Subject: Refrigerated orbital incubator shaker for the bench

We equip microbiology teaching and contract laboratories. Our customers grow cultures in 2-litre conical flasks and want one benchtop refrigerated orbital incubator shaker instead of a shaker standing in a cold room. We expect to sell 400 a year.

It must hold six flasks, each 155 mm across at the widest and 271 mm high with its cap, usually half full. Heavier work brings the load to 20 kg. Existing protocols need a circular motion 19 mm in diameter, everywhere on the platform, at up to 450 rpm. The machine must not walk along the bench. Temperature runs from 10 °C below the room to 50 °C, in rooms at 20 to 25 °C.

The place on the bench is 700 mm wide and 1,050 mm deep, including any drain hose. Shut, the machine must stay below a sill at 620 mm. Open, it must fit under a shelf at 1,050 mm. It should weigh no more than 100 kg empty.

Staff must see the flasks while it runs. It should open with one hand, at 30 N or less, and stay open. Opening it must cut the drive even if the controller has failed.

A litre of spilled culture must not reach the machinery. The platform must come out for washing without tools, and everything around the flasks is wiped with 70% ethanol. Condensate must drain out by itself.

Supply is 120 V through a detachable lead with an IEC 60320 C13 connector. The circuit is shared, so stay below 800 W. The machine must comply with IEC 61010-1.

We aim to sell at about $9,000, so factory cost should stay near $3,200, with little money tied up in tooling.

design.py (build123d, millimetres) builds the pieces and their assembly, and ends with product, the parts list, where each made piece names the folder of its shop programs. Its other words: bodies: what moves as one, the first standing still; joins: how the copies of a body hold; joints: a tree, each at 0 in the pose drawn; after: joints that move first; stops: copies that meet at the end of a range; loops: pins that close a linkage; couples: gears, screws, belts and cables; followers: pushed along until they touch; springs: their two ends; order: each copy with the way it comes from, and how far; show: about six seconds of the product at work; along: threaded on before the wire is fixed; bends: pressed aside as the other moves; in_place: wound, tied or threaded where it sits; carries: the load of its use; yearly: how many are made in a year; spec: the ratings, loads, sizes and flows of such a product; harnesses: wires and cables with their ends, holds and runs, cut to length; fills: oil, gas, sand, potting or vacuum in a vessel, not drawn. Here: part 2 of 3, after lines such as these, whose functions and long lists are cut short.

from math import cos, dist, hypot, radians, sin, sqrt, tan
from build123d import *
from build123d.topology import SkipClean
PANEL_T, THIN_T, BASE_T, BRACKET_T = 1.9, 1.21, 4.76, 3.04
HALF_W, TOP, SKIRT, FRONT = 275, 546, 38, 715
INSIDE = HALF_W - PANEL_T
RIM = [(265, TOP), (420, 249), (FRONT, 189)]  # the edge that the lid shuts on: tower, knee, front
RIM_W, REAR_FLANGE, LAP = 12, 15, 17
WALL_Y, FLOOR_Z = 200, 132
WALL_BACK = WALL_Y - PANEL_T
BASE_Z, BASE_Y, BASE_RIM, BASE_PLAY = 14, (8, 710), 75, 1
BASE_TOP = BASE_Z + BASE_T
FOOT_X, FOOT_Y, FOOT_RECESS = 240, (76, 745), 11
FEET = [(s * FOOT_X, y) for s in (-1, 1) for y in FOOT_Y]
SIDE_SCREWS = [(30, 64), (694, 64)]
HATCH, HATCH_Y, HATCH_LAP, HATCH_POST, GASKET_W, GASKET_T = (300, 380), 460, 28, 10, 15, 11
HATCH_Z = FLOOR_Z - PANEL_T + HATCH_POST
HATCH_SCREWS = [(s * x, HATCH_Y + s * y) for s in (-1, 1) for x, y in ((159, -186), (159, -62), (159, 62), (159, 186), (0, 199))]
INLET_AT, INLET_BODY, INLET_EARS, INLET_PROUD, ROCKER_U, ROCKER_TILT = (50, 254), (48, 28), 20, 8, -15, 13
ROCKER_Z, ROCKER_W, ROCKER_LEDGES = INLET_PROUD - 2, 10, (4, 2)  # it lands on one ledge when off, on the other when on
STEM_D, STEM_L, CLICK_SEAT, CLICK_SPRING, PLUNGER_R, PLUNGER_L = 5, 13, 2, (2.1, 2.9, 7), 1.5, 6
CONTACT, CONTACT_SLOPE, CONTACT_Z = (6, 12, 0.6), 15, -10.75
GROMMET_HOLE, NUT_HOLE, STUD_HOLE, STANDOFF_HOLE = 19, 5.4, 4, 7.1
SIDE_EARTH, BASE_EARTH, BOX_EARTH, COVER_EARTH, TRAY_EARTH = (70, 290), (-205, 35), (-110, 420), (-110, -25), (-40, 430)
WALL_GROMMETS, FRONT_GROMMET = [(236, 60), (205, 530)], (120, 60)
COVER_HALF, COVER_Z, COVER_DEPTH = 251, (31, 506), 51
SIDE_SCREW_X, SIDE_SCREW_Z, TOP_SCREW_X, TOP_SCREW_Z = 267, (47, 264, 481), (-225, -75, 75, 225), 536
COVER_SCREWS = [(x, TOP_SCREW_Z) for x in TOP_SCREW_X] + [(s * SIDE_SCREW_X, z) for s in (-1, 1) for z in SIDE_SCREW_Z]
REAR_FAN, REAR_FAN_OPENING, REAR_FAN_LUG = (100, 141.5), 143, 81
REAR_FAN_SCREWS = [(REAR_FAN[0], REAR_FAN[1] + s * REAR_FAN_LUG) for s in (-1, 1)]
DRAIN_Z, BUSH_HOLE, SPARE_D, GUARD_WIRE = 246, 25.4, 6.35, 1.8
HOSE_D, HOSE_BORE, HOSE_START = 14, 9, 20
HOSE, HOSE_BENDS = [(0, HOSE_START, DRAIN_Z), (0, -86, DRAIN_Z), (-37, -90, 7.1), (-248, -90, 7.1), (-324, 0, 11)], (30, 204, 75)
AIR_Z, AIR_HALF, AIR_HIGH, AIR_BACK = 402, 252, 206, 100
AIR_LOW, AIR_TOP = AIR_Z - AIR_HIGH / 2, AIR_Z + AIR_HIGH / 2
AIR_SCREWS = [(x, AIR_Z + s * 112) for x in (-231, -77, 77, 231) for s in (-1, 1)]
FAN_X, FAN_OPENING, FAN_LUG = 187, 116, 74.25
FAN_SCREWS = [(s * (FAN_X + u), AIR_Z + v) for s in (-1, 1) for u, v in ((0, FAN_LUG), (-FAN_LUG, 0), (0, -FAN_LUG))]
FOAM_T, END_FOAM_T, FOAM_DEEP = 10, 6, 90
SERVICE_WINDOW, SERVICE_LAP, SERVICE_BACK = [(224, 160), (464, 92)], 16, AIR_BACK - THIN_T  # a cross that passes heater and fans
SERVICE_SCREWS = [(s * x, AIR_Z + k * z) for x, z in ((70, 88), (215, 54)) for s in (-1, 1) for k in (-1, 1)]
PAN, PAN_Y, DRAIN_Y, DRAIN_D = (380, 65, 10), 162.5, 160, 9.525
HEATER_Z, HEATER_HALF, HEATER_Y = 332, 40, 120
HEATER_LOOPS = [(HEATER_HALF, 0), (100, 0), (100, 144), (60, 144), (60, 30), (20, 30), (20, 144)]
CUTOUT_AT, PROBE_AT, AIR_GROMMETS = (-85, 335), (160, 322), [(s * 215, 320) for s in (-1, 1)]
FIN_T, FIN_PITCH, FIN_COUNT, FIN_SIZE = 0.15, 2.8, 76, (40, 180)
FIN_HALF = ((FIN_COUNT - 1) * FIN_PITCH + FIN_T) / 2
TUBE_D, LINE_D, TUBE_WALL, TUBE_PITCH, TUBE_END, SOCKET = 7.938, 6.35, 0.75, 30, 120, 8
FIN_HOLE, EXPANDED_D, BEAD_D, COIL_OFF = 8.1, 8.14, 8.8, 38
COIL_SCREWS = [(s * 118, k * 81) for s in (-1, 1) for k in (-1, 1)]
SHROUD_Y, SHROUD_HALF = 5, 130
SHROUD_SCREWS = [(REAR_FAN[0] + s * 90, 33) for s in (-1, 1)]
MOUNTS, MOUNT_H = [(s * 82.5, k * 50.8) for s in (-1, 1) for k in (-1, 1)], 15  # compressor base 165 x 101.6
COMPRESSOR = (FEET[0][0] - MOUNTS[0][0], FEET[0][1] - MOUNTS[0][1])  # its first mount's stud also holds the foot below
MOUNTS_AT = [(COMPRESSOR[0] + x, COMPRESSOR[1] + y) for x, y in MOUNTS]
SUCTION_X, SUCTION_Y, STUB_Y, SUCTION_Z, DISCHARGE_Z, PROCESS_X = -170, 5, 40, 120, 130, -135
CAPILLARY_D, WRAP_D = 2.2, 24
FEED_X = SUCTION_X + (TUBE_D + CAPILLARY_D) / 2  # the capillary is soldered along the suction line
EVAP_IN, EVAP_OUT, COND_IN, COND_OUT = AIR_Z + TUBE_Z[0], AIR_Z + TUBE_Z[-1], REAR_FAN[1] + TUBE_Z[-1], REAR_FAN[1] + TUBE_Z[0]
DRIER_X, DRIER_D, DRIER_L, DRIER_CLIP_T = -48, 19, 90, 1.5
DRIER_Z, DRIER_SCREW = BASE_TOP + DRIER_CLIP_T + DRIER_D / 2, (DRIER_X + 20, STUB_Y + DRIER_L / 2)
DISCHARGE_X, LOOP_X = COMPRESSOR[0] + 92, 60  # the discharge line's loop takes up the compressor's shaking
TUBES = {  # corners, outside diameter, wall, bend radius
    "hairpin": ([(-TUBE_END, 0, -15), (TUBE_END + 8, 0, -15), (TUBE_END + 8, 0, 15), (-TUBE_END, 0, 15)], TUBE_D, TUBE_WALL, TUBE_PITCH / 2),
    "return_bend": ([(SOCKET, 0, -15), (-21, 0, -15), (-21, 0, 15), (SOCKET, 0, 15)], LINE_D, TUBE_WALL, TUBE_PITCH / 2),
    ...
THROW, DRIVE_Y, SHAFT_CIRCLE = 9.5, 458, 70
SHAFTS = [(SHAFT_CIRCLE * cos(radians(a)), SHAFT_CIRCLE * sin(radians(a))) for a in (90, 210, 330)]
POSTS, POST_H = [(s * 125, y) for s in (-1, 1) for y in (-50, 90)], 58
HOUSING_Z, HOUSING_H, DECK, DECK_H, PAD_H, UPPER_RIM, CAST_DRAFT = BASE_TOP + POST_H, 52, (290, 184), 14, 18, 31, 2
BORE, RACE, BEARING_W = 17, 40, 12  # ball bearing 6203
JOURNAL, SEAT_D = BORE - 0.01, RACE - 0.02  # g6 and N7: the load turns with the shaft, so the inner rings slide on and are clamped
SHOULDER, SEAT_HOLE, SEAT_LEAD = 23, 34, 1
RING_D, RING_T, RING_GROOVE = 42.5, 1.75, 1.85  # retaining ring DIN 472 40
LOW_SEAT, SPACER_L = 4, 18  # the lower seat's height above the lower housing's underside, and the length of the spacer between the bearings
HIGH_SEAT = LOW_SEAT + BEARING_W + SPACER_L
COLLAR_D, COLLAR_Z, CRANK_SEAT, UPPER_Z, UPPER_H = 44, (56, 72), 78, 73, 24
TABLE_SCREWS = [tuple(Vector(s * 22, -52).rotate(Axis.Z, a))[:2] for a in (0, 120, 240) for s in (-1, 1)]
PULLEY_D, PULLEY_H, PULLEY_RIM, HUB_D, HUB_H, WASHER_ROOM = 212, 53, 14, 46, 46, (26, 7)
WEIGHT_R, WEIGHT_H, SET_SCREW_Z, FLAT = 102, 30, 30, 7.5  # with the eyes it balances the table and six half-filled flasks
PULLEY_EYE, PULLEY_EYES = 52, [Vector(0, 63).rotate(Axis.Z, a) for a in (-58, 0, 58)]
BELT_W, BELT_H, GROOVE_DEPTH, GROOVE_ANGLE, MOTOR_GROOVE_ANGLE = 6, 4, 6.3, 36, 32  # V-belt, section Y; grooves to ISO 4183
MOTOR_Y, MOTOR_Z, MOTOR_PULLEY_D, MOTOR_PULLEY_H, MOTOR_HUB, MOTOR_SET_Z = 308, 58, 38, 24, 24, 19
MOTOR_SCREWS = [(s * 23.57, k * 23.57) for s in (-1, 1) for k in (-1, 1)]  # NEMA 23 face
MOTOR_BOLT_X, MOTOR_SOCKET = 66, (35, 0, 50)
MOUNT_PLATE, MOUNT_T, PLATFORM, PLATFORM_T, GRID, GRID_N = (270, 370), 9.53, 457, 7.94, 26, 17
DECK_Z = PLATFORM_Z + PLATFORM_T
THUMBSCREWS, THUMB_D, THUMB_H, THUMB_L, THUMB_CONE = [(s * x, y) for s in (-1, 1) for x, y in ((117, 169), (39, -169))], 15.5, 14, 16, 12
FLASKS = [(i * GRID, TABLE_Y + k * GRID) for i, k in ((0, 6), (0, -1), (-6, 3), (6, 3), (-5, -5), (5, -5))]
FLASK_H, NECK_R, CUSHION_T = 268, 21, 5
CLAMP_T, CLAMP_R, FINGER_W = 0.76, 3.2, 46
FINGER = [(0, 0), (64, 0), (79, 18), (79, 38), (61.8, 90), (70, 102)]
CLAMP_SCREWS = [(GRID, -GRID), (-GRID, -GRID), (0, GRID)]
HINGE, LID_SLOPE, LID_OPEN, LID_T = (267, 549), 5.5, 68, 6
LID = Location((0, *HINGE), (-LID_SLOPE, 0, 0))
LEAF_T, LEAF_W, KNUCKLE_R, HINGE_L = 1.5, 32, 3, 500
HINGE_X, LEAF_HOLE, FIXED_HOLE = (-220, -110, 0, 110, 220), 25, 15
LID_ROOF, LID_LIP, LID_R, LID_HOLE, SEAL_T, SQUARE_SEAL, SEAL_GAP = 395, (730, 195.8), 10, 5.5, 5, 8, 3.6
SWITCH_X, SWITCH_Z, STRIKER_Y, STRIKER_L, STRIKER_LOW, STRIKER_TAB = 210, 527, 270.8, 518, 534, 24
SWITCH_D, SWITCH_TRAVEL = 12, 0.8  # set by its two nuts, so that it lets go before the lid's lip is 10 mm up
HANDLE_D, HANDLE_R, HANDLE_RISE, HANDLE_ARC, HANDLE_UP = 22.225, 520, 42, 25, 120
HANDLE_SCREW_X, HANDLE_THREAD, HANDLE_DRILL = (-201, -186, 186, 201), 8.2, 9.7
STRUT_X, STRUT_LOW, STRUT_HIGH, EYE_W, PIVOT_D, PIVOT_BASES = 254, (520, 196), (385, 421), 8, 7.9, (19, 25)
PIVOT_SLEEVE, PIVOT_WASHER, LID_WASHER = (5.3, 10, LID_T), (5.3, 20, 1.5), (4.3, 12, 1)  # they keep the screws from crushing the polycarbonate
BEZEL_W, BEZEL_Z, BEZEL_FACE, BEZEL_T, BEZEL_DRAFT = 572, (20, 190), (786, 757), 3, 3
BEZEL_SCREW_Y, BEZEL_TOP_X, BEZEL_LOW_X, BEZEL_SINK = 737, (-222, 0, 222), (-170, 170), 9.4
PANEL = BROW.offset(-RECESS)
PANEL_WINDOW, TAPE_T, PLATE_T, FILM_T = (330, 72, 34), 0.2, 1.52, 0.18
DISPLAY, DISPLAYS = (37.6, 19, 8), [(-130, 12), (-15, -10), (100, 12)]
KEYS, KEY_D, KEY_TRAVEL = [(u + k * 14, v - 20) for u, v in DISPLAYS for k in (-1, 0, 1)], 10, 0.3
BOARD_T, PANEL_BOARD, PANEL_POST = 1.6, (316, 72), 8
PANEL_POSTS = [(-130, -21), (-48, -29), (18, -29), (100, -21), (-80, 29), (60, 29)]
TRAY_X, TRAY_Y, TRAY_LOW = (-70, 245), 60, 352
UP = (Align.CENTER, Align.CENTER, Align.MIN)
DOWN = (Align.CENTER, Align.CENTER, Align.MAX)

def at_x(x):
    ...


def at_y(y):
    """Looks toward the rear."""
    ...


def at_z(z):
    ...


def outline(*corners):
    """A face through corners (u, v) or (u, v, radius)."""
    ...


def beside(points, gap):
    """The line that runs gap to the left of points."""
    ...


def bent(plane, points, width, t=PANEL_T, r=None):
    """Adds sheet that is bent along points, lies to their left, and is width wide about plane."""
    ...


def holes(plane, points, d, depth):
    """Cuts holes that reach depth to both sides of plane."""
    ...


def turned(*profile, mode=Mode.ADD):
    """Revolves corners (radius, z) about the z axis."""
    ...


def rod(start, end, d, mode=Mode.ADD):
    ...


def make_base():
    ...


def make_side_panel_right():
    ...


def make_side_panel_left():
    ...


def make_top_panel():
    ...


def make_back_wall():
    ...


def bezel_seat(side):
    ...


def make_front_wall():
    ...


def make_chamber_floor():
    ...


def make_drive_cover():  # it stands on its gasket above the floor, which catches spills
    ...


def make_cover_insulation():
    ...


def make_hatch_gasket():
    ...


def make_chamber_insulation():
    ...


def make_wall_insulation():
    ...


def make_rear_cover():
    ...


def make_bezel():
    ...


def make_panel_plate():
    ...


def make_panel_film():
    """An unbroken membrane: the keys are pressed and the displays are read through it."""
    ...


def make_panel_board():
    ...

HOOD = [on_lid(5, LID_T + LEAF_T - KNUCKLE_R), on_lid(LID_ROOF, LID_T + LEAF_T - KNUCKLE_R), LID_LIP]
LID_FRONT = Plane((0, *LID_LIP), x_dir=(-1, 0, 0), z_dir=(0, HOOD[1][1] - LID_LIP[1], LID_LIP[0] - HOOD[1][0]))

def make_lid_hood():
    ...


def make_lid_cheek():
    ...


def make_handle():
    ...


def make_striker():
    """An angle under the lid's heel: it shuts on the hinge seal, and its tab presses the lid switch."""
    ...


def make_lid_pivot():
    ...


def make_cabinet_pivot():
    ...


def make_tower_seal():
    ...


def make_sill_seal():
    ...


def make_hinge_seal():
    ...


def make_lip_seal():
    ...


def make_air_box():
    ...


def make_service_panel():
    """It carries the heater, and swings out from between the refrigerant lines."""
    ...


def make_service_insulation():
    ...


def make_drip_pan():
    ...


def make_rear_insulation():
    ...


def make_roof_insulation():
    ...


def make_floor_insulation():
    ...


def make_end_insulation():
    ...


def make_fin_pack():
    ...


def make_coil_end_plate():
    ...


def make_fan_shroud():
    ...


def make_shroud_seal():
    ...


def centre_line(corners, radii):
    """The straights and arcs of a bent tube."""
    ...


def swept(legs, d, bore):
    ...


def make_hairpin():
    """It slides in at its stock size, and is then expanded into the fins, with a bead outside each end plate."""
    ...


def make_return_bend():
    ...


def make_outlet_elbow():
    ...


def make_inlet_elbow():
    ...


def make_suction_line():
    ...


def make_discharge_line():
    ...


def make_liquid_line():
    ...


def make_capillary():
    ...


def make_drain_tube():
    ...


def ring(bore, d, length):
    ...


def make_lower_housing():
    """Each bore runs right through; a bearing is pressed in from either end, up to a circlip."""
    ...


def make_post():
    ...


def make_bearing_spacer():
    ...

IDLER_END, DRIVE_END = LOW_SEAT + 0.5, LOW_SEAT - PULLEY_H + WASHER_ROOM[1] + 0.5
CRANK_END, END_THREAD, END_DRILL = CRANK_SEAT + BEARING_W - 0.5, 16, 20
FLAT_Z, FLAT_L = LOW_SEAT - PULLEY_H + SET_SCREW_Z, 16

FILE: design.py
def eccentric(end):
    r, seat = JOURNAL / 2, HIGH_SEAT + BEARING_W
    with BuildPart() as pin:
        turned((0, COLLAR_Z[1]), (SHOULDER / 2, COLLAR_Z[1]), (SHOULDER / 2, CRANK_SEAT), (r, CRANK_SEAT), (r, CRANK_END - 0.5), (r - 0.5, CRANK_END), (0, CRANK_END))
    with BuildPart() as p:
        turned((0, end), (r - 0.5, end), (r, end + 0.5), (r, seat), (SHOULDER / 2, seat), (SHOULDER / 2, COLLAR_Z[0]), (COLLAR_D / 2, COLLAR_Z[0]), (COLLAR_D / 2, COLLAR_Z[1]), (0, COLLAR_Z[1]))
        with Locations((0, THROW)):
            add(pin.part)
        for z, y in ((end, 0), (CRANK_END, THROW)):
            holes(at_z(z), [(0, y)], 8, END_THREAD)
            holes(at_z(z), [(0, y)], 6.8, END_DRILL)
    return p.part


def make_idler_shaft():
    return eccentric(IDLER_END)


def make_drive_shaft():
    shaft = eccentric(DRIVE_END)
    with BuildPart() as p:
        add(shaft)
        with Locations((0, FLAT + 2, FLAT_Z)):
            Box(BORE, 4, FLAT_L, mode=Mode.SUBTRACT)
    return p.part


def vee(d, angle):
    """The belt groove in a pulley of diameter d."""
    z, root = PULLEY_RIM / 2, BELT_W / 2 - GROOVE_DEPTH * tan(radians(angle / 2))
    return [(d / 2, z - BELT_W / 2), (d / 2 - GROOVE_DEPTH, z - root), (d / 2 - GROOVE_DEPTH, z + root), (d / 2, z + BELT_W / 2)]


def pulley_casting(stock=0):
    """Disc, hub and the counterweight that lies opposite the throw; stock lies on the faces that are turned."""
    with BuildPart() as p:
        with BuildSketch(at_z(-stock)):
            Circle(PULLEY_D / 2 + 1.5 * stock)
        extrude(amount=PULLEY_RIM + stock, taper=CAST_DRAFT * bool(stock))
        with BuildSketch(at_z(PULLEY_RIM)) as weight:
            Circle(WEIGHT_R)
            split(bisect_by=Plane.XZ)
            fillet(weight.vertices(), 8)
        extrude(amount=WEIGHT_H, taper=CAST_DRAFT)
        fillet(p.faces().filter_by(Plane.XY).sort_by(Axis.Z)[1].inner_wires().edges(), 3)
        r, top = HUB_D / 2, PULLEY_H + stock if stock else HUB_H
        turned((0, 0), (r + 4, 0), (r + 4, PULLEY_RIM), (r, PULLEY_RIM, 3), (r - (top - PULLEY_RIM) * tan(radians(CAST_DRAFT)), top), (0, top))
        slope = tan(radians(CAST_DRAFT))
        with Locations(at_z(PULLEY_RIM)), Locations(*PULLEY_EYES):
            Cone(PULLEY_EYE / 2 - (PULLEY_RIM + stock) * slope, PULLEY_EYE / 2, PULLEY_RIM + stock, align=DOWN, mode=Mode.SUBTRACT)
    return p.part


def make_drive_pulley():
    casting = pulley_casting()
    with BuildPart() as p:
        add(casting)
        Cylinder(SHOULDER / 2, PULLEY_H, align=UP)
        turned(*vee(PULLEY_D, GROOVE_ANGLE), mode=Mode.SUBTRACT)
        holes(Plane.XY, [(0, 0)], BORE + 0.03, PULLEY_H)
        holes(Plane.XY, [(0, 0)], *WASHER_ROOM)
        rod((0, 0, SET_SCREW_Z), (0, HUB_D, SET_SCREW_Z), 8, Mode.SUBTRACT)
    return p.part


def make_motor_pulley():
    r = MOTOR_PULLEY_D / 2
    with BuildPart() as p:
        turned((0, 0), (r, 0), *vee(MOTOR_PULLEY_D, MOTOR_GROOVE_ANGLE), (r, PULLEY_RIM), (MOTOR_HUB / 2, PULLEY_RIM), (MOTOR_HUB / 2, MOTOR_PULLEY_H), (0, MOTOR_PULLEY_H))
        Hole(8.03 / 2)
        rod((0, 0, MOTOR_SET_Z), (0, r, MOTOR_SET_Z), 4, Mode.SUBTRACT)
    return p.part


def make_motor_plate():
    leg, toe, under = 46, MOTOR_BOLT_X + 14, MOTOR_Z - BRACKET_T
    with BuildPart() as p:
        bent(at_y(0), [(-toe, BASE_TOP), (-leg, BASE_TOP), (-leg, under), (leg, under), (leg, BASE_TOP), (toe, BASE_TOP)], 66, BRACKET_T)
        with BuildSketch(at_z(BASE_TOP)), GridLocations(2 * MOTOR_BOLT_X, 0, 2, 1):
            SlotCenterToCenter(24, 6.6, rotation=90)  # the belt's take-up
        extrude(amount=BRACKET_T, mode=Mode.SUBTRACT)
        holes(at_z(MOTOR_Z), [(0, 0)], 38.6, BRACKET_T)
        holes(at_z(MOTOR_Z), MOTOR_SCREWS, 4.5, BRACKET_T)
    return p.part


def make_mounting_plate():
    with BuildPart() as p:
        with BuildSketch():
            RectangleRounded(*MOUNT_PLATE, 15)
        extrude(amount=MOUNT_T)
        with Locations(*[(x, y, MOUNT_T) for x, y in TABLE_SCREWS]):
            CounterSinkHole(3.3, 7, counter_sink_angle=90)
        holes(Plane.XY, THUMBSCREWS, 6, MOUNT_T)
    return p.part


# ---------------------------------------------------------------- platform and clamps

def make_platform():
    with BuildPart() as p:
        with BuildSketch():
            RectangleRounded(PLATFORM, PLATFORM, 4)
        extrude(amount=PLATFORM_T)
        with GridLocations(GRID, GRID, GRID_N, GRID_N):
            Hole(2.5)
        with Locations(*[(x, y, PLATFORM_T) for x, y in THUMBSCREWS]):
            CounterSinkHole(3.3, THUMB_CONE / 2, counter_sink_angle=90)
    return p.part


def make_thumbscrew():
    """Its cone seats in the platform, so that the orbit's side load doesn't hang on friction."""
    r, cone = THUMB_D / 2, THUMB_CONE / 2
    with BuildPart() as p:
        turned((0, -THUMB_L), (2.3, -THUMB_L), (3, 0.7 - THUMB_L), (3, 3 - cone), (cone + 0.5, 0.5), (r, 0.5), (r, THUMB_H - 1), (r - 1, THUMB_H), (0, THUMB_H))
    return p.part


def make_flask_clamp():
    with BuildPart() as p:
        Cylinder(48, CLAMP_T, align=UP)
        for angle in (90, 210, 330):
            bent(Plane.XZ.rotated((0, 0, angle)), FINGER, FINGER_W, CLAMP_T, CLAMP_R)
        holes(Plane.XY, CLAMP_SCREWS, 5.5, CLAMP_T)
    return p.part


def make_cushion():
    with BuildPart() as p:
        Cylinder(56, CUSHION_T, align=UP)
        holes(Plane.XY, CLAMP_SCREWS, 12, CUSHION_T)
    return p.part


# ---------------------------------------------------------------- bought parts

PAN_HEAD, NUT = {3: (5.6, 2.4), 4: (8, 3.1), 5: (9.5, 3.7)}, {4: (7, 3.2), 6: (10, 5.2), 8: (13, 6.8), 10: (16, 5), 12: (14, 2)}
LOCK_NUT_H, CLINCH = {4: 5, 6: 7, 8: 9.2}, {4: (7.9, 2, NUT_HOLE), 6: (11, 4, 8.7)}


def pan_screw(d, length, head=None):
    width, high = head or PAN_HEAD[d]
    with BuildPart() as p:
        turned((0, -length), (d / 2, -length), (d / 2, 0), (width / 2, 0), (width / 2, high, 0.75 * high), (0, high))
        with Locations((0, 0, high)):
            for angle in (0, 90):
                Box(d, d / 4, high, rotation=(0, 0, angle), mode=Mode.SUBTRACT)
    return p.part


def socket_screw(d, length, key, *head):
    with BuildPart() as p:
        turned((0, -length), (d / 2, -length), *head, (0, head[-1][1]))
        with BuildSketch(at_z(head[-1][1])):
            RegularPolygon(key / 2, 6, major_radius=False)
        extrude(amount=-d / 3, mode=Mode.SUBTRACT)
    return p.part


def cap_screw(d, length):
    width, key = {4: (7, 3), 6: (10, 5), 8: (13, 6)}[d]
    return socket_screw(d, length, key, (d / 2, 0), (width / 2, 0), (width / 2, d))


def nut(d, lock=True):
    with BuildPart() as p:
        with BuildSketch():
            RegularPolygon(NUT[d][0] / 2, 6, major_radius=False)
        extrude(amount=NUT[d][1])
        if lock:
            Cylinder(0.46 * NUT[d][0], LOCK_NUT_H[d], align=UP)
        Hole(d / 2)
    return p.part


def round_part(*profile):
    with BuildPart() as p:
        turned(*profile)
    return p.part


def stud(d, length):
    return round_part((0, 0), (d / 2, 0), (d / 2, length), (0, length))


def clinch_nut(d):
    body, high, shank = CLINCH[d]
    return round_part((d / 2, -0.9), (shank / 2, -0.9), (shank / 2, 0), (body / 2, 0), (body / 2, high), (d / 2, high))


def grommet(hole, bore, lip, sheet):
    """z = 0 is the sheet's near face."""
    r = hole / 2
    return round_part((bore / 2, -sheet - 3), (r - 0.3, -sheet - 3), (r + 0.6, -sheet), (r, -sheet), (r, 0), (lip / 2, 0), (lip / 2, 2, 1), (bore / 2, 2))


def clip(bore, d, t, gap):
    with BuildPart() as p:
        Cylinder(d / 2, t, align=UP)
        Hole(bore / 2)
        with Locations((d / 2, 0)):
            Box(d, gap, 4 * t, mode=Mode.SUBTRACT)
    return p.part


def fan_frame(r, depth, hub, lug, angles):
    with BuildPart() as p:
        with BuildSketch():
            for a in angles:
                SlotCenterPoint(Vector(lug - 6, 0).rotate(Axis.Z, a), Vector(lug, 0).rotate(Axis.Z, a), 10)
        extrude(amount=-4)
        Cylinder(r + 2.5, depth, align=DOWN)
        Hole(r)
        holes(Plane.XY, [Vector(lug, 0).rotate(Axis.Z, a) for a in angles], 4.5, 4)
        Cylinder(hub, 6, align=DOWN)
        Cylinder(4, depth - 6, align=DOWN)
        for a in (45, 135):
            Box(2 * r + 2, 5, 3, rotation=(0, 0, a), align=DOWN)
    return p.part


def fan_rotor(r, depth, hub):
    with BuildPart() as p:
        with Locations((0, 0, -depth / 2 - 2.5)):
            with PolarLocations(r / 2 + 8, 5):
                Box(r - 8, r, 1.5, rotation=(0.7 * depth, 0, 0))
            Cylinder(r - 1.5, depth - 9, mode=Mode.INTERSECT)
            Cylinder(hub, depth - 8)
        holes(Plane.XY, [(0, 0)], 8.1, depth - 5.9)
    return p.part


def wire_guard(pitch, rings, lug, eyes, spokes=(), cross=0):
    """Rings welded on spokes, of which those at the angles eyes end in a screw eye; two wires at +-cross run right over the rings."""
    w, rim = GUARD_WIRE, pitch * rings
    with BuildPart() as p:
        for a in (*eyes, *spokes):
            way, lift = Vector(1, 0).rotate(Axis.Z, a), Vector(0, 0, w / 2)
            rod(way * (pitch - 2) + lift, way * (lug - 3 if a in eyes else rim + 2) + lift, w - 0.1)
            if a in eyes:
                rod(way * lug, way * lug + 2 * lift, 8.4)
                rod(way * lug, way * lug + 2 * lift, 4.6, Mode.SUBTRACT)
        with BuildSketch(Plane.XZ.rotated((0, 0, 45))), Locations(*[(pitch * (k + 1), 1.25 * w) for k in range(rings)]):
            add(Face(Wire.make_circle(w / 2)), rotation=-90)
        revolve(axis=Axis.Z)
        if cross:
            with Locations((rim + 1, 0), (-rim - 1, 0)):  # the outer ring is open beside the fan's flats
                Box(pitch + 4, 2 * rim * sin(radians(cross)) - 4, 6 * w, mode=Mode.SUBTRACT)
            for a, high in ((cross, 1.9 * w), (-cross, 2.1 * w)):
                way, lift = Vector(rim + 1.5, 0).rotate(Axis.Z, a), Vector(0, 0, high)
                rod(lift - way, lift + way, w)
    return p.part


def make_hose():
    return swept(centre_line(HOSE, HOSE_BENDS), HOSE_D, HOSE_BORE)


def make_compressor():
    z = BASE_TOP + MOUNT_H
    suction, discharge = Vector(SUCTION_X - COMPRESSOR[0], STUB_Y - COMPRESSOR[1], SUCTION_Z - z), Vector(DISCHARGE_X - COMPRESSOR[0], 0, DISCHARGE_Z - z)
    with BuildPart() as p:
        with BuildSketch(at_z(2)):
            SlotOverall(160, 126)
        extrude(amount=155)
        fillet(p.edges().filter_by(Plane.XY), 42)
        with BuildSketch():
            RectangleRounded(185, 122, 10)
        extrude(amount=3)
        holes(Plane.XY, MOUNTS, 6.6, 3)
        for stub in (suction, suction + (PROCESS_X - SUCTION_X, 0, 0)):  # suction and process tubes
            rod(stub, stub + (0, 30, 0), LINE_D)
            rod(stub, stub + (0, 30, 0), LINE_D - 2 * TUBE_WALL, Mode.SUBTRACT)
        rod(discharge, discharge - (20, 0, 0), 9)
        rod(discharge, discharge - (12, 0, 0), LINE_D + 0.1, Mode.SUBTRACT)
        with Locations((-52, -60, 68)):
            Box(44, 40, 44)  # start relay and overload switch
    return p.part


def make_drier():
    inlet = LINE_D / 2 + 0.05
    return round_part((1.15, 0), (2.2, 0), (2.2, 9), (DRIER_D / 2, 20), (DRIER_D / 2, DRIER_L - 18), (4.2, DRIER_L - 10), (4.2, DRIER_L), (inlet, DRIER_L), (inlet, 20), (1.15, 12))


def make_drier_clip():
    r, reach = DRIER_D / 2 + DRIER_CLIP_T, DRIER_SCREW[0] - DRIER_X
    with BuildPart() as p:
        with BuildSketch(Plane.XZ):
            Rectangle(reach + 6, 2 * DRIER_CLIP_T, align=Align.MIN)
            with Locations((0, r)):
                Circle(r)
                Circle(DRIER_D / 2, mode=Mode.SUBTRACT)
        extrude(amount=6, both=True)
        holes(Plane.XY, [(reach, 0)], 4.5, r)
    return p.part


def make_access_valve():  # the circuit is evacuated and charged here; 1/4 SAE flare under its cap
    r = LINE_D / 2 + 0.05
    return round_part((r, -SOCKET), (4, -SOCKET), (4, 35), (5.5, 35), (5.5, 45), (7, 45), (7, 57, 1), (0, 57), (0, 35), (r, 35))


def make_suction_wrap():
    corners, _, _, radius = TUBES["suction_line"]
    legs = centre_line([(SUCTION_X, AIR_BACK - FOAM_T, EVAP_OUT), *corners[1:3], (SUCTION_X, COMPRESSOR[1] - 63, SUCTION_Z)], [radius] * 2)
    return swept(legs, WRAP_D, TUBE_D)


def make_heater():
    half = [(HEATER_HALF, 0, -2), *[(u, v, AIR_BACK - HEATER_Y) for u, v in HEATER_LOOPS]]
    with BuildPart() as p:
        with BuildLine() as path:
            FilletPolyline(*[(s * u, v, w) for s in (-1, 1) for u, v, w in half[::-s]], radius=13)
        with BuildSketch(Plane(path.line @ 0, z_dir=path.line % 0)):
            Circle(3.3)
        sweep()
        for x in (-HEATER_HALF, HEATER_HALF):
            rod((x, 0, -3), (x, 0, 0), 16)
            rod((x, 0, 0), (x, 0, 11), 10)
            rod((x, 0, 11), (x, 0, 15), 7)
    return p.part


def make_motor_body():
    with BuildPart() as p:
        with BuildSketch():
            RectangleRounded(57, 57, 5)
        extrude(amount=5)
        turned((0, -1.6), (19.05, -1.6), (19.05, 0), (28, 0), (28, 68, 3), (0, 68))
        with Locations(MOTOR_SOCKET):  # JST XH, 4 ways
            Box(10, 15, 8.4, align=(Align.MAX, Align.CENTER, Align.CENTER))
            Box(11, 12.6, 6, mode=Mode.SUBTRACT)
        holes(Plane.XY, MOTOR_SCREWS, 4.5, 5)
        holes(Plane.XY, [(0, 0)], 8.06, 40)
    return p.part


def make_motor_shaft():
    tip = -25
    with BuildPart() as p:
        rod((0, 0, tip), (0, 0, 39.9), 8)
        with Locations((0, 4.5, tip)):
            Box(8, 2, 22, align=UP, mode=Mode.SUBTRACT)
    return p.part


def make_v_ring():
    """Turns with a shaft's collar; its lip runs on the drive cover and keeps spills from the bearings."""
    r = COLLAR_D / 2 - 0.5
    return round_part((r, 2.5), (r + 4.5, -0.3), (r + 5.5, 0.2), (r + 2, 2.5), (r + 5, 2.5), (r + 5, 7), (r, 7))


def make_belt():
    big, small, span = PULLEY_D / 2, MOTOR_PULLEY_D / 2, DRIVE_Y + SHAFT_CIRCLE - MOTOR_Y
    down = (big - small) / span
    a, b = (Vector(r * sqrt(1 - down ** 2), y - r * down) for r, y in ((small, 0), (big, span)))
    root = BELT_W / 2 - BELT_H * tan(radians(GROOVE_ANGLE / 2))
    with BuildPart() as p:
        with BuildLine():
            Line(a, b)
            ThreePointArc(b, (0, span + big), (-b.X, b.Y))
            Line((-b.X, b.Y), (-a.X, a.Y))
            ThreePointArc((-a.X, a.Y), (0, -small), a)
        with BuildSketch(Plane(a, x_dir=a, z_dir=b - a)):
            add(outline((0, -BELT_W / 2), (0, BELT_W / 2), (-BELT_H, root), (-BELT_H, -root)))
        sweep()
    return p.part


def hinge_leaf(side, screws):
    """A piano hinge's leaf toward the lid (side 1) or the cabinet (side -1, with the pin)."""
    width, pitch = LEAF_W if side > 0 else 22, HINGE_L / 20
    with BuildPart() as p:
        with Locations((0, side * (width + KNUCKLE_R + 0.4) / 2, -KNUCKLE_R)):
            Box(HINGE_L, width - KNUCKLE_R - 0.4, LEAF_T, align=UP)
        with Locations((side * pitch / 2, 0)), GridLocations(2 * pitch, 0, 10, 1):
            Cylinder(KNUCKLE_R, pitch - 0.3, rotation=(0, 90, 0))
            with Locations((0, side * 2.3, -KNUCKLE_R)):
                Box(pitch - 0.3, 4, LEAF_T, align=UP)
        rod((-HINGE_L / 2, 0, 0), (HINGE_L / 2, 0, 0), 2.85 + 0.05 * side, Mode.SUBTRACT if side > 0 else Mode.ADD)
        holes(Plane.XY, screws, 4.5, KNUCKLE_R)
    return p.part


STRUT_SHUT = dist(STRUT_LOW, STRUT_HIGH)
STRUT_STROKE = (Vector(HINGE) + (Vector(STRUT_HIGH) - Vector(HINGE)).rotate(Axis.Z, LID_OPEN) - Vector(STRUT_LOW)).length - STRUT_SHUT
STRUT_WAY, PISTON = (Vector(0, *STRUT_HIGH) - Vector(0, *STRUT_LOW)).normalized(), 212


def strut_half(eye, *profile):
    with BuildPart() as p:
        turned(*profile)
        rod((-EYE_W / 2, 0, eye), (EYE_W / 2, 0, eye), 17)
        holes(at_x(0), [(0, eye)], PIVOT_D + 0.15, EYE_W)
    return p.part


def make_strut_rod():
    return strut_half(0, (0, 6), (3, 6), (3, PISTON), (6.2, PISTON), (6.2, PISTON + 10), (0, PISTON + 10))


def make_strut_tube():
    gland, end = PISTON - STRUT_STROKE, STRUT_SHUT - 6
    return strut_half(STRUT_SHUT, (3.05, gland - 12), (7.5, gland - 12), (7.5, end - 12), (3.5, end - 7), (3.5, end), (0, end), (0, PISTON + 14), (6.25, PISTON + 14), (6.25, gland), (3.05, gland))


def make_inlet():  # IEC 60320 C14
    with BuildPart() as p:
        with BuildSketch():
            SlotCenterToCenter(2 * INLET_EARS, 9, rotation=90)
        extrude(amount=3)
        with BuildSketch():
            RectangleRounded(INLET_BODY[0] + 4, INLET_BODY[1] + 3, 2)
        extrude(amount=INLET_PROUD)
        Box(*INLET_BODY, 24, align=DOWN)
        holes(Plane.XY, [(0, s * INLET_EARS) for s in (-1, 1)], 4.5, 3)
        with BuildSketch(at_z(INLET_PROUD)), Locations((9, 0)):
            add(outline((-12.2, -8.2), (12.2, -8.2), (12.2, 3), (7, 8.2), (-7, 8.2), (-12.2, 3)))
        extrude(amount=-17, mode=Mode.SUBTRACT)
        for u, v, length in ((2, -2, 12), (16, -2, 12), (9, 2, 15)):
            with Locations((u, v, INLET_PROUD - 17)):
                Box(2, 4, length, align=UP)
        (off, on), well = ROCKER_LEDGES, CONTACT[1] / 2
        with BuildSketch(at_x(ROCKER_U)):
            add(outline((-10.5, INLET_PROUD), (-10.5, off), (-well, off), (-well, on), (10.5, on), (10.5, INLET_PROUD)))
        extrude(amount=ROCKER_W / 2 + 0.2, both=True, mode=Mode.SUBTRACT)
        with Locations((ROCKER_U, 0, CONTACT_Z)):
            Box(*CONTACT[:2], INLET_PROUD - CONTACT_Z, align=UP, mode=Mode.SUBTRACT)  # the well that seats the contact blade
        rod((ROCKER_U - 6, 0, ROCKER_Z), (ROCKER_U + 6, 0, ROCKER_Z), 2)
    return p.part


STEM = Rot(180 + ROCKER_TILT / 2, 0, 0)  # the rocker's stem swings evenly to both sides of the blade's crest


def make_rocker():
    way = Plane(STEM).z_dir
    with BuildPart() as p:
        with BuildSketch(at_x(-ROCKER_W / 2)):
            add(outline((-9, -2), (9, -2), (9, 4.5), (0, 2.5), (-9, 2.5)))
        extrude(amount=ROCKER_W)
        rod((0, 0, 0), way * STEM_L, STEM_D)
        rod(way * CLICK_SEAT, way * STEM_L, 2 * PLUNGER_R + 0.1, Mode.SUBTRACT)
        holes(at_x(0), [(0, 0)], 2.1, ROCKER_W / 2)
    return p.part


def make_rocker_plunger():
    with BuildPart() as p:
        Cylinder(PLUNGER_R, PLUNGER_L - PLUNGER_R, align=UP)
        with Locations((0, 0, PLUNGER_L - PLUNGER_R)):
            Sphere(PLUNGER_R)
    return p.part


def make_contact_blade():
    width, length, t = CONTACT
    half, rise = length / 2, length / 2 * tan(radians(CONTACT_SLOPE))
    with BuildPart() as p:
        with BuildSketch(at_x(-width / 2)):
            add(outline((-half, 0), (0, rise, t), (half, 0), (half, t), (0, rise + t, 2 * t), (-half, t)))
        extrude(amount=width)
    return p.part


def make_display():
    with BuildPart() as p:
        Box(*DISPLAY, align=UP)
        with BuildSketch(at_z(DISPLAY[2])), GridLocations(12.7, 0, 3, 1):
            with GridLocations(0, 6.5, 1, 3):
                Rectangle(4.6, 1.2)
            with GridLocations(6.4, 6.5, 2, 2):
                Rectangle(1.2, 5)
        extrude(amount=-0.3, mode=Mode.SUBTRACT)
    return p.part


def make_key_switch():
    with BuildPart() as p:
        Box(6, 6, 3.6, align=UP)
        holes(at_z(3.6), [(0, 0)], 3.6, 2.6)
    return p.part


def make_tie_mount():
    with BuildPart() as p:
        Box(19, 19, 1.5, align=UP)
        Box(8, 8, 4.5, align=UP)
        with Locations((0, 0, 1.5)):
            Box(4.5, 8, 1.7, align=UP, mode=Mode.SUBTRACT)
    return p.part


def make_flask():
    return round_part((0, 0), (85.5, 0, 24), (NECK_R, 228, 40), (NECK_R, FLASK_H), (NECK_R - 2, FLASK_H), (NECK_R - 2, 227.7, 42), (82.8, 2, 22), (0, 2))


def make_flask_cap():
    return round_part((0, 0), (NECK_R, 0), (NECK_R, -23), (NECK_R + 3, -23), (NECK_R + 3, 3, 2.5), (0, 3))


def make_girdle():
    with BuildPart() as p:
        Torus(hypot(FINGER[4][0], FINGER_W / 2) + 2.7, 2.5)
    return p.part


# ---------------------------------------------------------------- assembly

X, Y, Z = Vector(1, 0, 0), Vector(0, 1, 0), Vector(0, 0, 1)
SIDES = (-1, 1)


def at(x, y, z, way=Z):
    """A place whose z axis points along way; if that is level, its y axis points up."""
    return Location(Plane((x, y, z), x_dir=Z.cross(way) if way.Z == 0 else X, z_dir=way))


def copies(piece, places):
    return [place * piece for place in places]


def on_rim(k, side):
    a, b = Vector(0, *RIM[k]), Vector(0, *RIM[k + 1])
    return at(side * (HALF_W - RIM_W / 2 - 0.3), *tuple((a + b) / 2)[1:], X.cross(b - a))


def on_shafts(z, throw=0, way=Z):
    return [at(x, DRIVE_Y + y + throw, HOUSING_Z + z, way) for x, y in SHAFTS]


COILS = [Pos(0, WALL_BACK, AIR_Z), Location((REAR_FAN[0], SHROUD_Y, REAR_FAN[1]), (180, 0, 0))]
CHAMBER_FANS = [at(s * FAN_X, WALL_BACK, AIR_Z, Y) * Rot(0, 0, 90 - 90 * s) for s in SIDES]  # the outer lug of fan and guard is cut off
REAR_FAN_AT = at(REAR_FAN[0], THIN_T - COVER_DEPTH, REAR_FAN[1], -Y)
INLET = at(-HALF_W, *INLET_AT, -X)
ROCKER = INLET * Pos(ROCKER_U, 0, ROCKER_Z)
CLICK_ENDS = [ROCKER * STEM * Pos(0, 0, CLICK_SEAT + z) for z in (0, CLICK_SPRING[2])]  # the spring's seats in rocker and plunger
STRUTS = [at(s * STRUT_X, *STRUT_LOW, STRUT_WAY) for s in SIDES]
FACE = PANEL.offset(PLATE_T - PANEL_POST).location  # the panel board's top
LIP = (Vector(LID_LIP) + Vector(beside(HOOD, -LID_T)[-1])) / 2
LID_SWITCH = at(SWITCH_X, RIM[0][0], SWITCH_Z, Y)
BOX_INSIDE = AIR_BACK + THIN_T
SWITCH_GROMMET = at(WALL_GROMMETS[1][0], WALL_Y, WALL_GROMMETS[1][1], Y)
CLINCHED = [  # each self-clinching nut of the cabinet, with its panel
    *[(f"Side panel {side}-1", at(s * SIDE_SCREW_X, PANEL_T, z, Y)) for s, side in zip(SIDES, ("left", "right")) for z in SIDE_SCREW_Z],
    *[("Top panel-1", at(x, PANEL_T, TOP_SCREW_Z, Y)) for x in TOP_SCREW_X], *[("Top panel-1", at(x, HINGE[0] - FIXED_HOLE, TOP - PANEL_T, -Z)) for x in HINGE_X],
    *[("Front wall-1", bezel_seat(side).location * at(x, 0, -BEZEL_T - 0.02 - PANEL_T, -Z)) for side, xs in enumerate((BEZEL_LOW_X, BEZEL_TOP_X)) for x in xs]]
EARTHS = {  # each earth stud, on a bare patch: its piece, the lug's place, the stud's way, the wire's way, the sheet's thickness
    "cabinet": ("Side panel left-1", (-INSIDE, *SIDE_EARTH), X, -Y, PANEL_T), "base": ("Base-1", (*BASE_EARTH, BASE_TOP), Z, -X, BASE_T),
    "tray": ("Board tray-1", (TRAY_EARTH[0], TRAY_Y, TRAY_EARTH[1]), -Y, -Z, PANEL_T), "box": ("Service panel-1", (BOX_EARTH[0], SERVICE_BACK, BOX_EARTH[1]), -Y, -Z, THIN_T),
    "cover": ("Rear cover-1", (*COVER_EARTH, COVER_Z[1] - THIN_T), -Z, -X, THIN_T)}
TIES = {  # each cable tie's mount: what it sticks to, its place, the way it faces, and the way the wires run
    **{name: ("Board tray-1", (x, TRAY_Y, 366), -Y, Z) for name, x in (("heat", 17), ("cool", 59), ("fan 1", 80), ("fan 2", 101), ("probe", 122), ("drive", 143))},
    "mains": ("Board tray-1", (-52, TRAY_Y, 366), -Y, X), "lid": ("Board tray-1", (220, TRAY_Y, 500), -Y, X), "roof": ("Top panel-1", (225, 150, TOP - PANEL_T), -Z, Y),
    **{name: ("Side panel left-1", (-INSIDE, 16, z), X, Z) for name, z in (("left high", 320), ("left low", 185), ("left foot", 105))},
    **{name: ("Side panel right-1", (INSIDE, 70, z), -X, Z) for name, z in (("right high", 310), ("right low", 165))},
    **{name: ("Side panel right-1", (INSIDE, y, 100), -X, Y) for name, y in (("bay rear", 290), ("bay front", 560))}}

if __name__ == "__main__":
    m4x6, m4x8, m4x12, m3x6, m4_nut, m4_clinch = pan_screw(4, 6), pan_screw(4, 8), pan_screw(4, 12), pan_screw(3, 6), nut(4), clinch_nut(4)
    bearings = on_shafts(LOW_SEAT) + on_shafts(HIGH_SEAT) + on_shafts(CRANK_SEAT, THROW)
    shaft_ends = [on_shafts(DRIVE_END - 0.5, 0, -Z)[0], *on_shafts(LOW_SEAT, 0, -Z)[1:], *on_shafts(CRANK_SEAT + BEARING_W, THROW)]
    clamps = [Pos(x, y, DECK_Z) for x, y in FLASKS]
    lid_seats = [LID * Pos(x, LEAF_HOLE, LID_T + LEAF_T - KNUCKLE_R) for x in HINGE_X]
    handle_seats = [LID_FRONT.location * at(x, HANDLE_UP, -LID_T, -Z) for x in HANDLE_SCREW_X]
    assembly = Compound(children=[
        Location() * make_base(),  # Base-1
        *copies(round_part((9, 0), (29, 0), (31, 2), (31, 7), (22, BASE_Z), (3.2, BASE_Z), (3.2, FOOT_RECESS), (9, FOOT_RECESS)), [Pos(*q) for q in FEET]),  # Foot
        *copies(stud(6, 15), [at(x, y, BASE_TOP, -Z) for x, y in FEET[1:]]),  # Foot stud
        *copies(nut(6), [at(x, y, FOOT_RECESS, -Z) for x, y in FEET]),  # Foot nut
        Location() * make_side_panel_left(),  # Side panel left-1
        Location() * make_side_panel_right(),  # Side panel right-1
        Location() * make_top_panel(),  # Top panel-1
        Location() * make_back_wall(),  # Back wall-1
        Location() * make_front_wall(),  # Front wall-1
        Location() * make_chamber_floor(),  # Chamber floor-1
        *copies(m4_clinch, [place for _, place in CLINCHED]),  # Cabinet nut
        *copies(pan_screw(5, 8), [at(s * HALF_W, y, z, X * s) for s in SIDES for y, z in SIDE_SCREWS]),  # Side screw
        *copies(clip(5.5, 20, BASE_PLAY, 5.4), [at(s * INSIDE, y, z, X * -s) * Rot(0, 0, 90) for s in SIDES for y, z in SIDE_SCREWS]),  # Side shim
        Pos(0, 0, FLOOR_Z - PANEL_T - FOAM_T) * make_chamber_insulation(),  # Chamber insulation-1
        at(0, WALL_BACK, AIR_LOW - 110, -Y) * make_wall_insulation(),  # Wall insulation-1
        *copies(ring(4, STANDOFF_HOLE, HATCH_POST), [Pos(x, y, FLOOR_Z - PANEL_T) for x, y in HATCH_SCREWS]),  # Hatch standoff
        Pos(0, 0, FLOOR_Z) * make_hatch_gasket(),  # Hatch gasket-1
        Pos(0, 0, HATCH_Z) * make_drive_cover(),  # Drive cover-1
        Pos(0, 0, HATCH_Z - END_FOAM_T) * make_cover_insulation(),  # Cover insulation-1
        *copies(m4x6, [Pos(x, y, HATCH_Z + THIN_T) for x, y in HATCH_SCREWS]),  # Hatch screw

        Location() * make_rear_cover(),  # Rear cover-1
        *copies(pan_screw(4, 8, (9.4, 2.8)), [at(x, -THIN_T, z, -Y) for x, z in COVER_SCREWS]),  # Cover screw
        REAR_FAN_AT * fan_frame(72.5, 51, 26, REAR_FAN_LUG, (90, 270)),  # Condenser fan-1
        REAR_FAN_AT * fan_rotor(72.5, 51, 26),  # Condenser fan rotor-1
        REAR_FAN_AT * Pos(0, 0, THIN_T) * wire_guard(7.5, 10, REAR_FAN_LUG, (90, 270), cross=16),  # Rear guard-1
        *copies(pan_screw(4, 14, (9.4, 2.8)), [at(x, -COVER_DEPTH - GUARD_WIRE, z, -Y) for x, z in REAR_FAN_SCREWS]),  # Guard screw
        *copies(m4_nut, [at(x, THIN_T - COVER_DEPTH + 4, z, Y) for x, z in REAR_FAN_SCREWS]),  # Guard nut
        at(0, -COVER_DEPTH, DRAIN_Z, -Y) * grommet(BUSH_HOLE, 22, 31, THIN_T),  # Hose bushing-1
        Location() * make_hose(),  # Drain hose-1
        at(0, 10, DRAIN_Z, -Y) * clip(HOSE_D - 0.4, HOSE_D + 1.2, 8, 2),  # Hose clip-1

        Location() * make_bezel(),  # Bezel-1
        *copies(socket_screw(4, 8, 2.5, (2, -2.48), (4.48, 0)), [bezel_seat(side).location * Pos(x, 0, -0.22) for side, xs in enumerate((BEZEL_LOW_X, BEZEL_TOP_X)) for x in xs]),  # Bezel screw
        PANEL.location * make_panel_plate(),  # Panel plate-1
        PANEL.offset(PLATE_T).location * make_panel_film(),  # Panel film-1
        *copies(ring(3, 4.2, PANEL_POST), [PANEL.location * Location((u, v, PLATE_T), (180, 0, 0)) for u, v in PANEL_POSTS]),  # Panel standoff
        FACE * Pos(0, 0, -BOARD_T) * make_panel_board(),  # Panel board-1
        *copies(m3x6, [FACE * Location((u, v, -BOARD_T), (180, 0, 0)) for u, v in PANEL_POSTS]),  # Panel board screw
        *copies(make_display(), [FACE * Pos(*q) for q in DISPLAYS]),  # LED display
        *copies(make_key_switch(), [FACE * Pos(*q) for q in KEYS]),  # Key switch
        *copies(round_part((0, 1 + KEY_TRAVEL), (1.75, 1 + KEY_TRAVEL), (1.75, 5), (KEY_D / 2, 5), (KEY_D / 2, PANEL_POST - 0.5), (1.75, PANEL_POST), (0, PANEL_POST)), [FACE * Pos(*q) for q in KEYS]),  # Key

        Pos(0, *HINGE) * hinge_leaf(-1, [(x, -FIXED_HOLE) for x in HINGE_X]),  # Fixed hinge leaf-1
        LID * hinge_leaf(1, [(x, LEAF_HOLE) for x in HINGE_X]),  # Lid hinge leaf-1
        *copies(m4x6, [Pos(x, HINGE[0] - FIXED_HOLE, TOP + LEAF_T) for x in HINGE_X]),  # Hinge screw
        Location() * make_lid_hood(),  # Lid hood-1
        *copies(make_lid_cheek(), [Pos(s * (HALF_W - LID_T / 2), 0) for s in SIDES]),  # Lid cheek
        *copies(ring(*LID_WASHER), lid_seats + handle_seats),  # Lid washer
        *copies(pan_screw(4, 20), [place * Pos(0, 0, LID_WASHER[2]) for place in lid_seats]),  # Lid screw
        *copies(m4_nut, [LID * at(x, LEAF_HOLE, -KNUCKLE_R - PANEL_T, -Z) for x in HINGE_X]),  # Lid nut
        Location() * make_striker(),  # Striker-1
        LID_FRONT.location * Pos(0, HANDLE_UP) * make_handle(),  # Handle-1
        *copies(pan_screw(4, 14), [place * Pos(0, 0, LID_WASHER[2]) for place in handle_seats]),  # Handle screw
        *copies(make_lid_pivot(), [at(s * (HALF_W - LID_T), *STRUT_HIGH, X * -s) for s in SIDES]),  # Lid pivot
        *copies(ring(*PIVOT_SLEEVE), [at(s * HALF_W, *STRUT_HIGH, X * -s) for s in SIDES]),  # Pivot sleeve
        *copies(ring(*PIVOT_WASHER), [at(s * HALF_W, *STRUT_HIGH, X * s) for s in SIDES]),  # Pivot washer
        *copies(pan_screw(5, 14), [at(s * (HALF_W + PIVOT_WASHER[2]), *STRUT_HIGH, X * s) for s in SIDES]),  # Pivot screw
        *copies(make_cabinet_pivot(), [at(s * INSIDE, *STRUT_LOW, X * -s) for s in SIDES]),  # Cabinet pivot
        *copies(make_strut_rod(), STRUTS),  # Gas spring rod
        *copies(make_strut_tube(), STRUTS),  # Gas spring tube
        *copies(clip(6, 12.3, 0.7, 5.26), [at(s * (STRUT_X - EYE_W / 2 - 0.22), *q, X * -s) for s in SIDES for q in (STRUT_LOW, STRUT_HIGH)]),  # Pivot clip
        *copies(make_tower_seal(), [on_rim(0, s) for s in SIDES]),  # Tower seal
        *copies(make_sill_seal(), [on_rim(1, s) for s in SIDES]),  # Sill seal
        at(0, RIM[0][0], TOP - 6.5, Y) * make_hinge_seal(),  # Hinge seal-1
        at(0, LIP.X, LIP.Y, -LID_FRONT.y_dir) * make_lip_seal(),  # Lip seal-1
        LID_SWITCH * round_part((0, -24), (5.3, -24), (5.3, -8), (SWITCH_D / 2, -8), (SWITCH_D / 2, 3), (2.55, 3), (2.55, -14), (0, -14)),  # Lid switch-1
        *copies(nut(SWITCH_D, lock=False), [LID_SWITCH, LID_SWITCH * at(0, 0, -PANEL_T, -Z)]),  # Switch nut
        LID_SWITCH * round_part((0, -12), (2.5, -12), (2.5, STRIKER_Y - RIM[0][0], 2), (0, STRIKER_Y - RIM[0][0])),  # Lid switch plunger-1

        Location() * make_air_box(),  # Air box-1
        *copies(m4_clinch, [at(x, WALL_BACK - THIN_T, z, -Y) for x, z in AIR_SCREWS] + [at(x, BOX_INSIDE, z, Y) for x, z in SERVICE_SCREWS] + [at(CUTOUT_AT[0], AIR_BACK, CUTOUT_AT[1], Y)]),  # Air box nut
        *copies(m4x8, [at(x, WALL_Y, z, Y) for x, z in AIR_SCREWS]),  # Air box screw
        Location() * make_service_panel(),  # Service panel-1
        *copies(m4x6, [at(x, SERVICE_BACK, z, -Y) for x, z in SERVICE_SCREWS]),  # Service screw
        Pos(0, PAN_Y, AIR_LOW + THIN_T) * make_drip_pan(),  # Drip pan-1
        Location() * make_drain_tube(),  # Drain tube-1
        Location() * make_rear_insulation(),  # Rear insulation-1
        Location() * make_service_insulation(),  # Service insulation-1
        Pos(0, AIR_BACK + FOAM_DEEP / 2, AIR_TOP) * make_roof_insulation(),  # Roof insulation-1
        Pos(0, AIR_BACK + FOAM_DEEP / 2, AIR_LOW - FOAM_T) * make_floor_insulation(),  # Floor insulation-1
        *copies(make_end_insulation(), [Location((s * AIR_HALF, AIR_BACK + FOAM_DEEP / 2, AIR_Z), (0, 90 * s, 0)) for s in SIDES]),  # End insulation
        *copies(fan_frame(59, 25, 21, FAN_LUG, (0, 90, 270)), CHAMBER_FANS),  # Chamber fan
        *copies(fan_rotor(59, 25, 21), CHAMBER_FANS),  # Chamber fan rotor
        *copies(wire_guard(8.3, 7, FAN_LUG, (0, 90, 270), (180,)), [place * Pos(0, 0, PANEL_T) for place in CHAMBER_FANS]),  # Chamber guard
        *copies(pan_screw(4, 14), [at(x, WALL_Y + GUARD_WIRE, z, Y) for x, z in FAN_SCREWS]),  # Fan screw
        *copies(m4_nut, [at(x, WALL_BACK - 4, z, -Y) for x, z in FAN_SCREWS]),  # Fan nut
        at(0, AIR_BACK, HEATER_Z, -Y) * make_heater(),  # Heater-1
        *copies(nut(10, lock=False), [at(s * HEATER_HALF, SERVICE_BACK, HEATER_Z, -Y) for s in SIDES]),  # Heater nut
        at(CUTOUT_AT[0], SERVICE_BACK, CUTOUT_AT[1], -Y) * round_part((0, -6), (2, -6), (2, 0), (8, 0), (8, 14), (0, 14)),  # Thermal cut-out-1
        at(PROBE_AT[0], BOX_INSIDE, PROBE_AT[1], Y) * clinch_nut(6),  # Probe nut-1
        at(PROBE_AT[0], AIR_BACK, PROBE_AT[1], -Y) * round_part((0, -55), (2, -55), (2, -8), (3, -8), (3, 0), (6, 0), (6, 14), (0, 14)),  # Temperature probe-1

        *copies(make_fin_pack(), [c * at(-FIN_HALF, -COIL_OFF, 0, X) for c in COILS]),  # Fin pack
        *copies(make_coil_end_plate(), [c * Rot(0, a, 0) for c in COILS for a in (0, 180)]),  # Coil end plate
        *copies(make_hairpin(), [c * Pos(0, -COIL_OFF, 2 * k * TUBE_PITCH) for c in COILS for k in (-1, 0, 1)]),  # Hairpin
        *copies(make_return_bend(), [c * Pos(-TUBE_END, -COIL_OFF, s * TUBE_PITCH) for c in COILS for s in SIDES]),  # Return bend
        *copies(m4x6, [c * at(x, PANEL_T, z, Y) for c in COILS for x, z in COIL_SCREWS]),  # Coil screw
        *copies(m4_clinch, [c * at(x, -PANEL_T, z, -Y) for c in COILS for x, z in COIL_SCREWS]),  # Coil nut
        Location() * make_fan_shroud(),  # Fan shroud-1
        *copies(m4x8, [Pos(x, y, BASE_TOP + PANEL_T) for x, y in SHROUD_SCREWS]),  # Shroud screw
        *copies(make_shroud_seal(), [COILS[1] * at(0, FIN_SIZE[0] / 4 - COIL_OFF / 2, s * FIN_SIZE[1] / 2, Z * -s) for s in SIDES]),  # Shroud seal
        Location() * make_outlet_elbow(),  # Outlet elbow-1
        Location() * make_inlet_elbow(),  # Inlet elbow-1
        Location() * make_suction_line(),  # Suction line-1
        Location() * make_suction_wrap(),  # Suction wrap-1
        at(FEED_X, AIR_BACK - FOAM_T, EVAP_IN, -Y) * ring(LINE_D, WRAP_D, AIR_BACK - FOAM_T - SUCTION_Y - WRAP_D / 2),  # Inlet wrap-1
        Location() * make_discharge_line(),  # Discharge line-1
        Location() * make_liquid_line(),  # Liquid line-1
        Location() * make_capillary(),  # Capillary-1
        at(DRIER_X, STUB_Y, DRIER_Z, Y) * make_drier(),  # Filter drier-1
        Pos(DRIER_X, DRIER_SCREW[1], BASE_TOP) * make_drier_clip(),  # Drier clip-1
        Pos(*DRIER_SCREW, BASE_TOP + 2 * DRIER_CLIP_T) * m4x8,  # Drier screw-1
        at(PROCESS_X, STUB_Y, SUCTION_Z, -Y) * make_access_valve(),  # Access valve-1
        Pos(*COMPRESSOR, BASE_TOP + MOUNT_H) * make_compressor(),  # Compressor-1
        *copies(round_part((0, -15), (3, -15), (3, 0), (10, 0), (10, MOUNT_H), (3, MOUNT_H), (3, MOUNT_H + 15), (0, MOUNT_H + 15)), [Pos(x, y, BASE_TOP) for x, y in MOUNTS_AT]),  # Compressor mount
        *copies(nut(6), [Pos(x, y, BASE_TOP + MOUNT_H + 3) for x, y in MOUNTS_AT] + [at(x, y, BASE_Z, -Z) for x, y in MOUNTS_AT[1:]]),  # Mount nut

        *copies(make_post(), [Pos(x, DRIVE_Y + y, BASE_TOP) for x, y in POSTS]),  # Post
        Pos(0, DRIVE_Y, HOUSING_Z) * make_lower_housing(),  # Lower housing-1
        *copies(cap_screw(8, 90), [Pos(x, DRIVE_Y + y, HOUSING_Z + PAD_H) for x, y in POSTS]),  # Housing bolt
        *copies(nut(8), [at(x, DRIVE_Y + y, BASE_Z, -Z) for x, y in POSTS]),  # Housing nut
        *copies(ring(24.5, RACE, BEARING_W), bearings),  # Bearing outer ring
        *copies(ring(BORE, 24.4, BEARING_W), bearings),  # Bearing inner ring
        *copies(make_bearing_spacer(), on_shafts(LOW_SEAT + BEARING_W)),  # Bearing spacer
        *copies(clip(35, RING_D, RING_T, 8), on_shafts(LOW_SEAT + BEARING_W) + on_shafts(HIGH_SEAT - RING_T) + on_shafts(CRANK_SEAT - RING_T, THROW)),  # Circlip
        on_shafts(0)[0] * make_drive_shaft(),  # Drive shaft-1
        *copies(make_idler_shaft(), on_shafts(0)[1:]),  # Idler shaft
        *copies(make_v_ring(), on_shafts(HATCH_Z + THIN_T - HOUSING_Z)),  # V-ring
        *copies(ring(8.4, 24, 2), shaft_ends),  # Shaft washer
        *copies(socket_screw(8, 16, 5, (4, 0), (7, 0), (7, 4.4, 3.6)), [place * Pos(0, 0, 2) for place in shaft_ends]),  # Shaft screw
        on_shafts(LOW_SEAT - PULLEY_H)[0] * make_drive_pulley(),  # Drive pulley-1
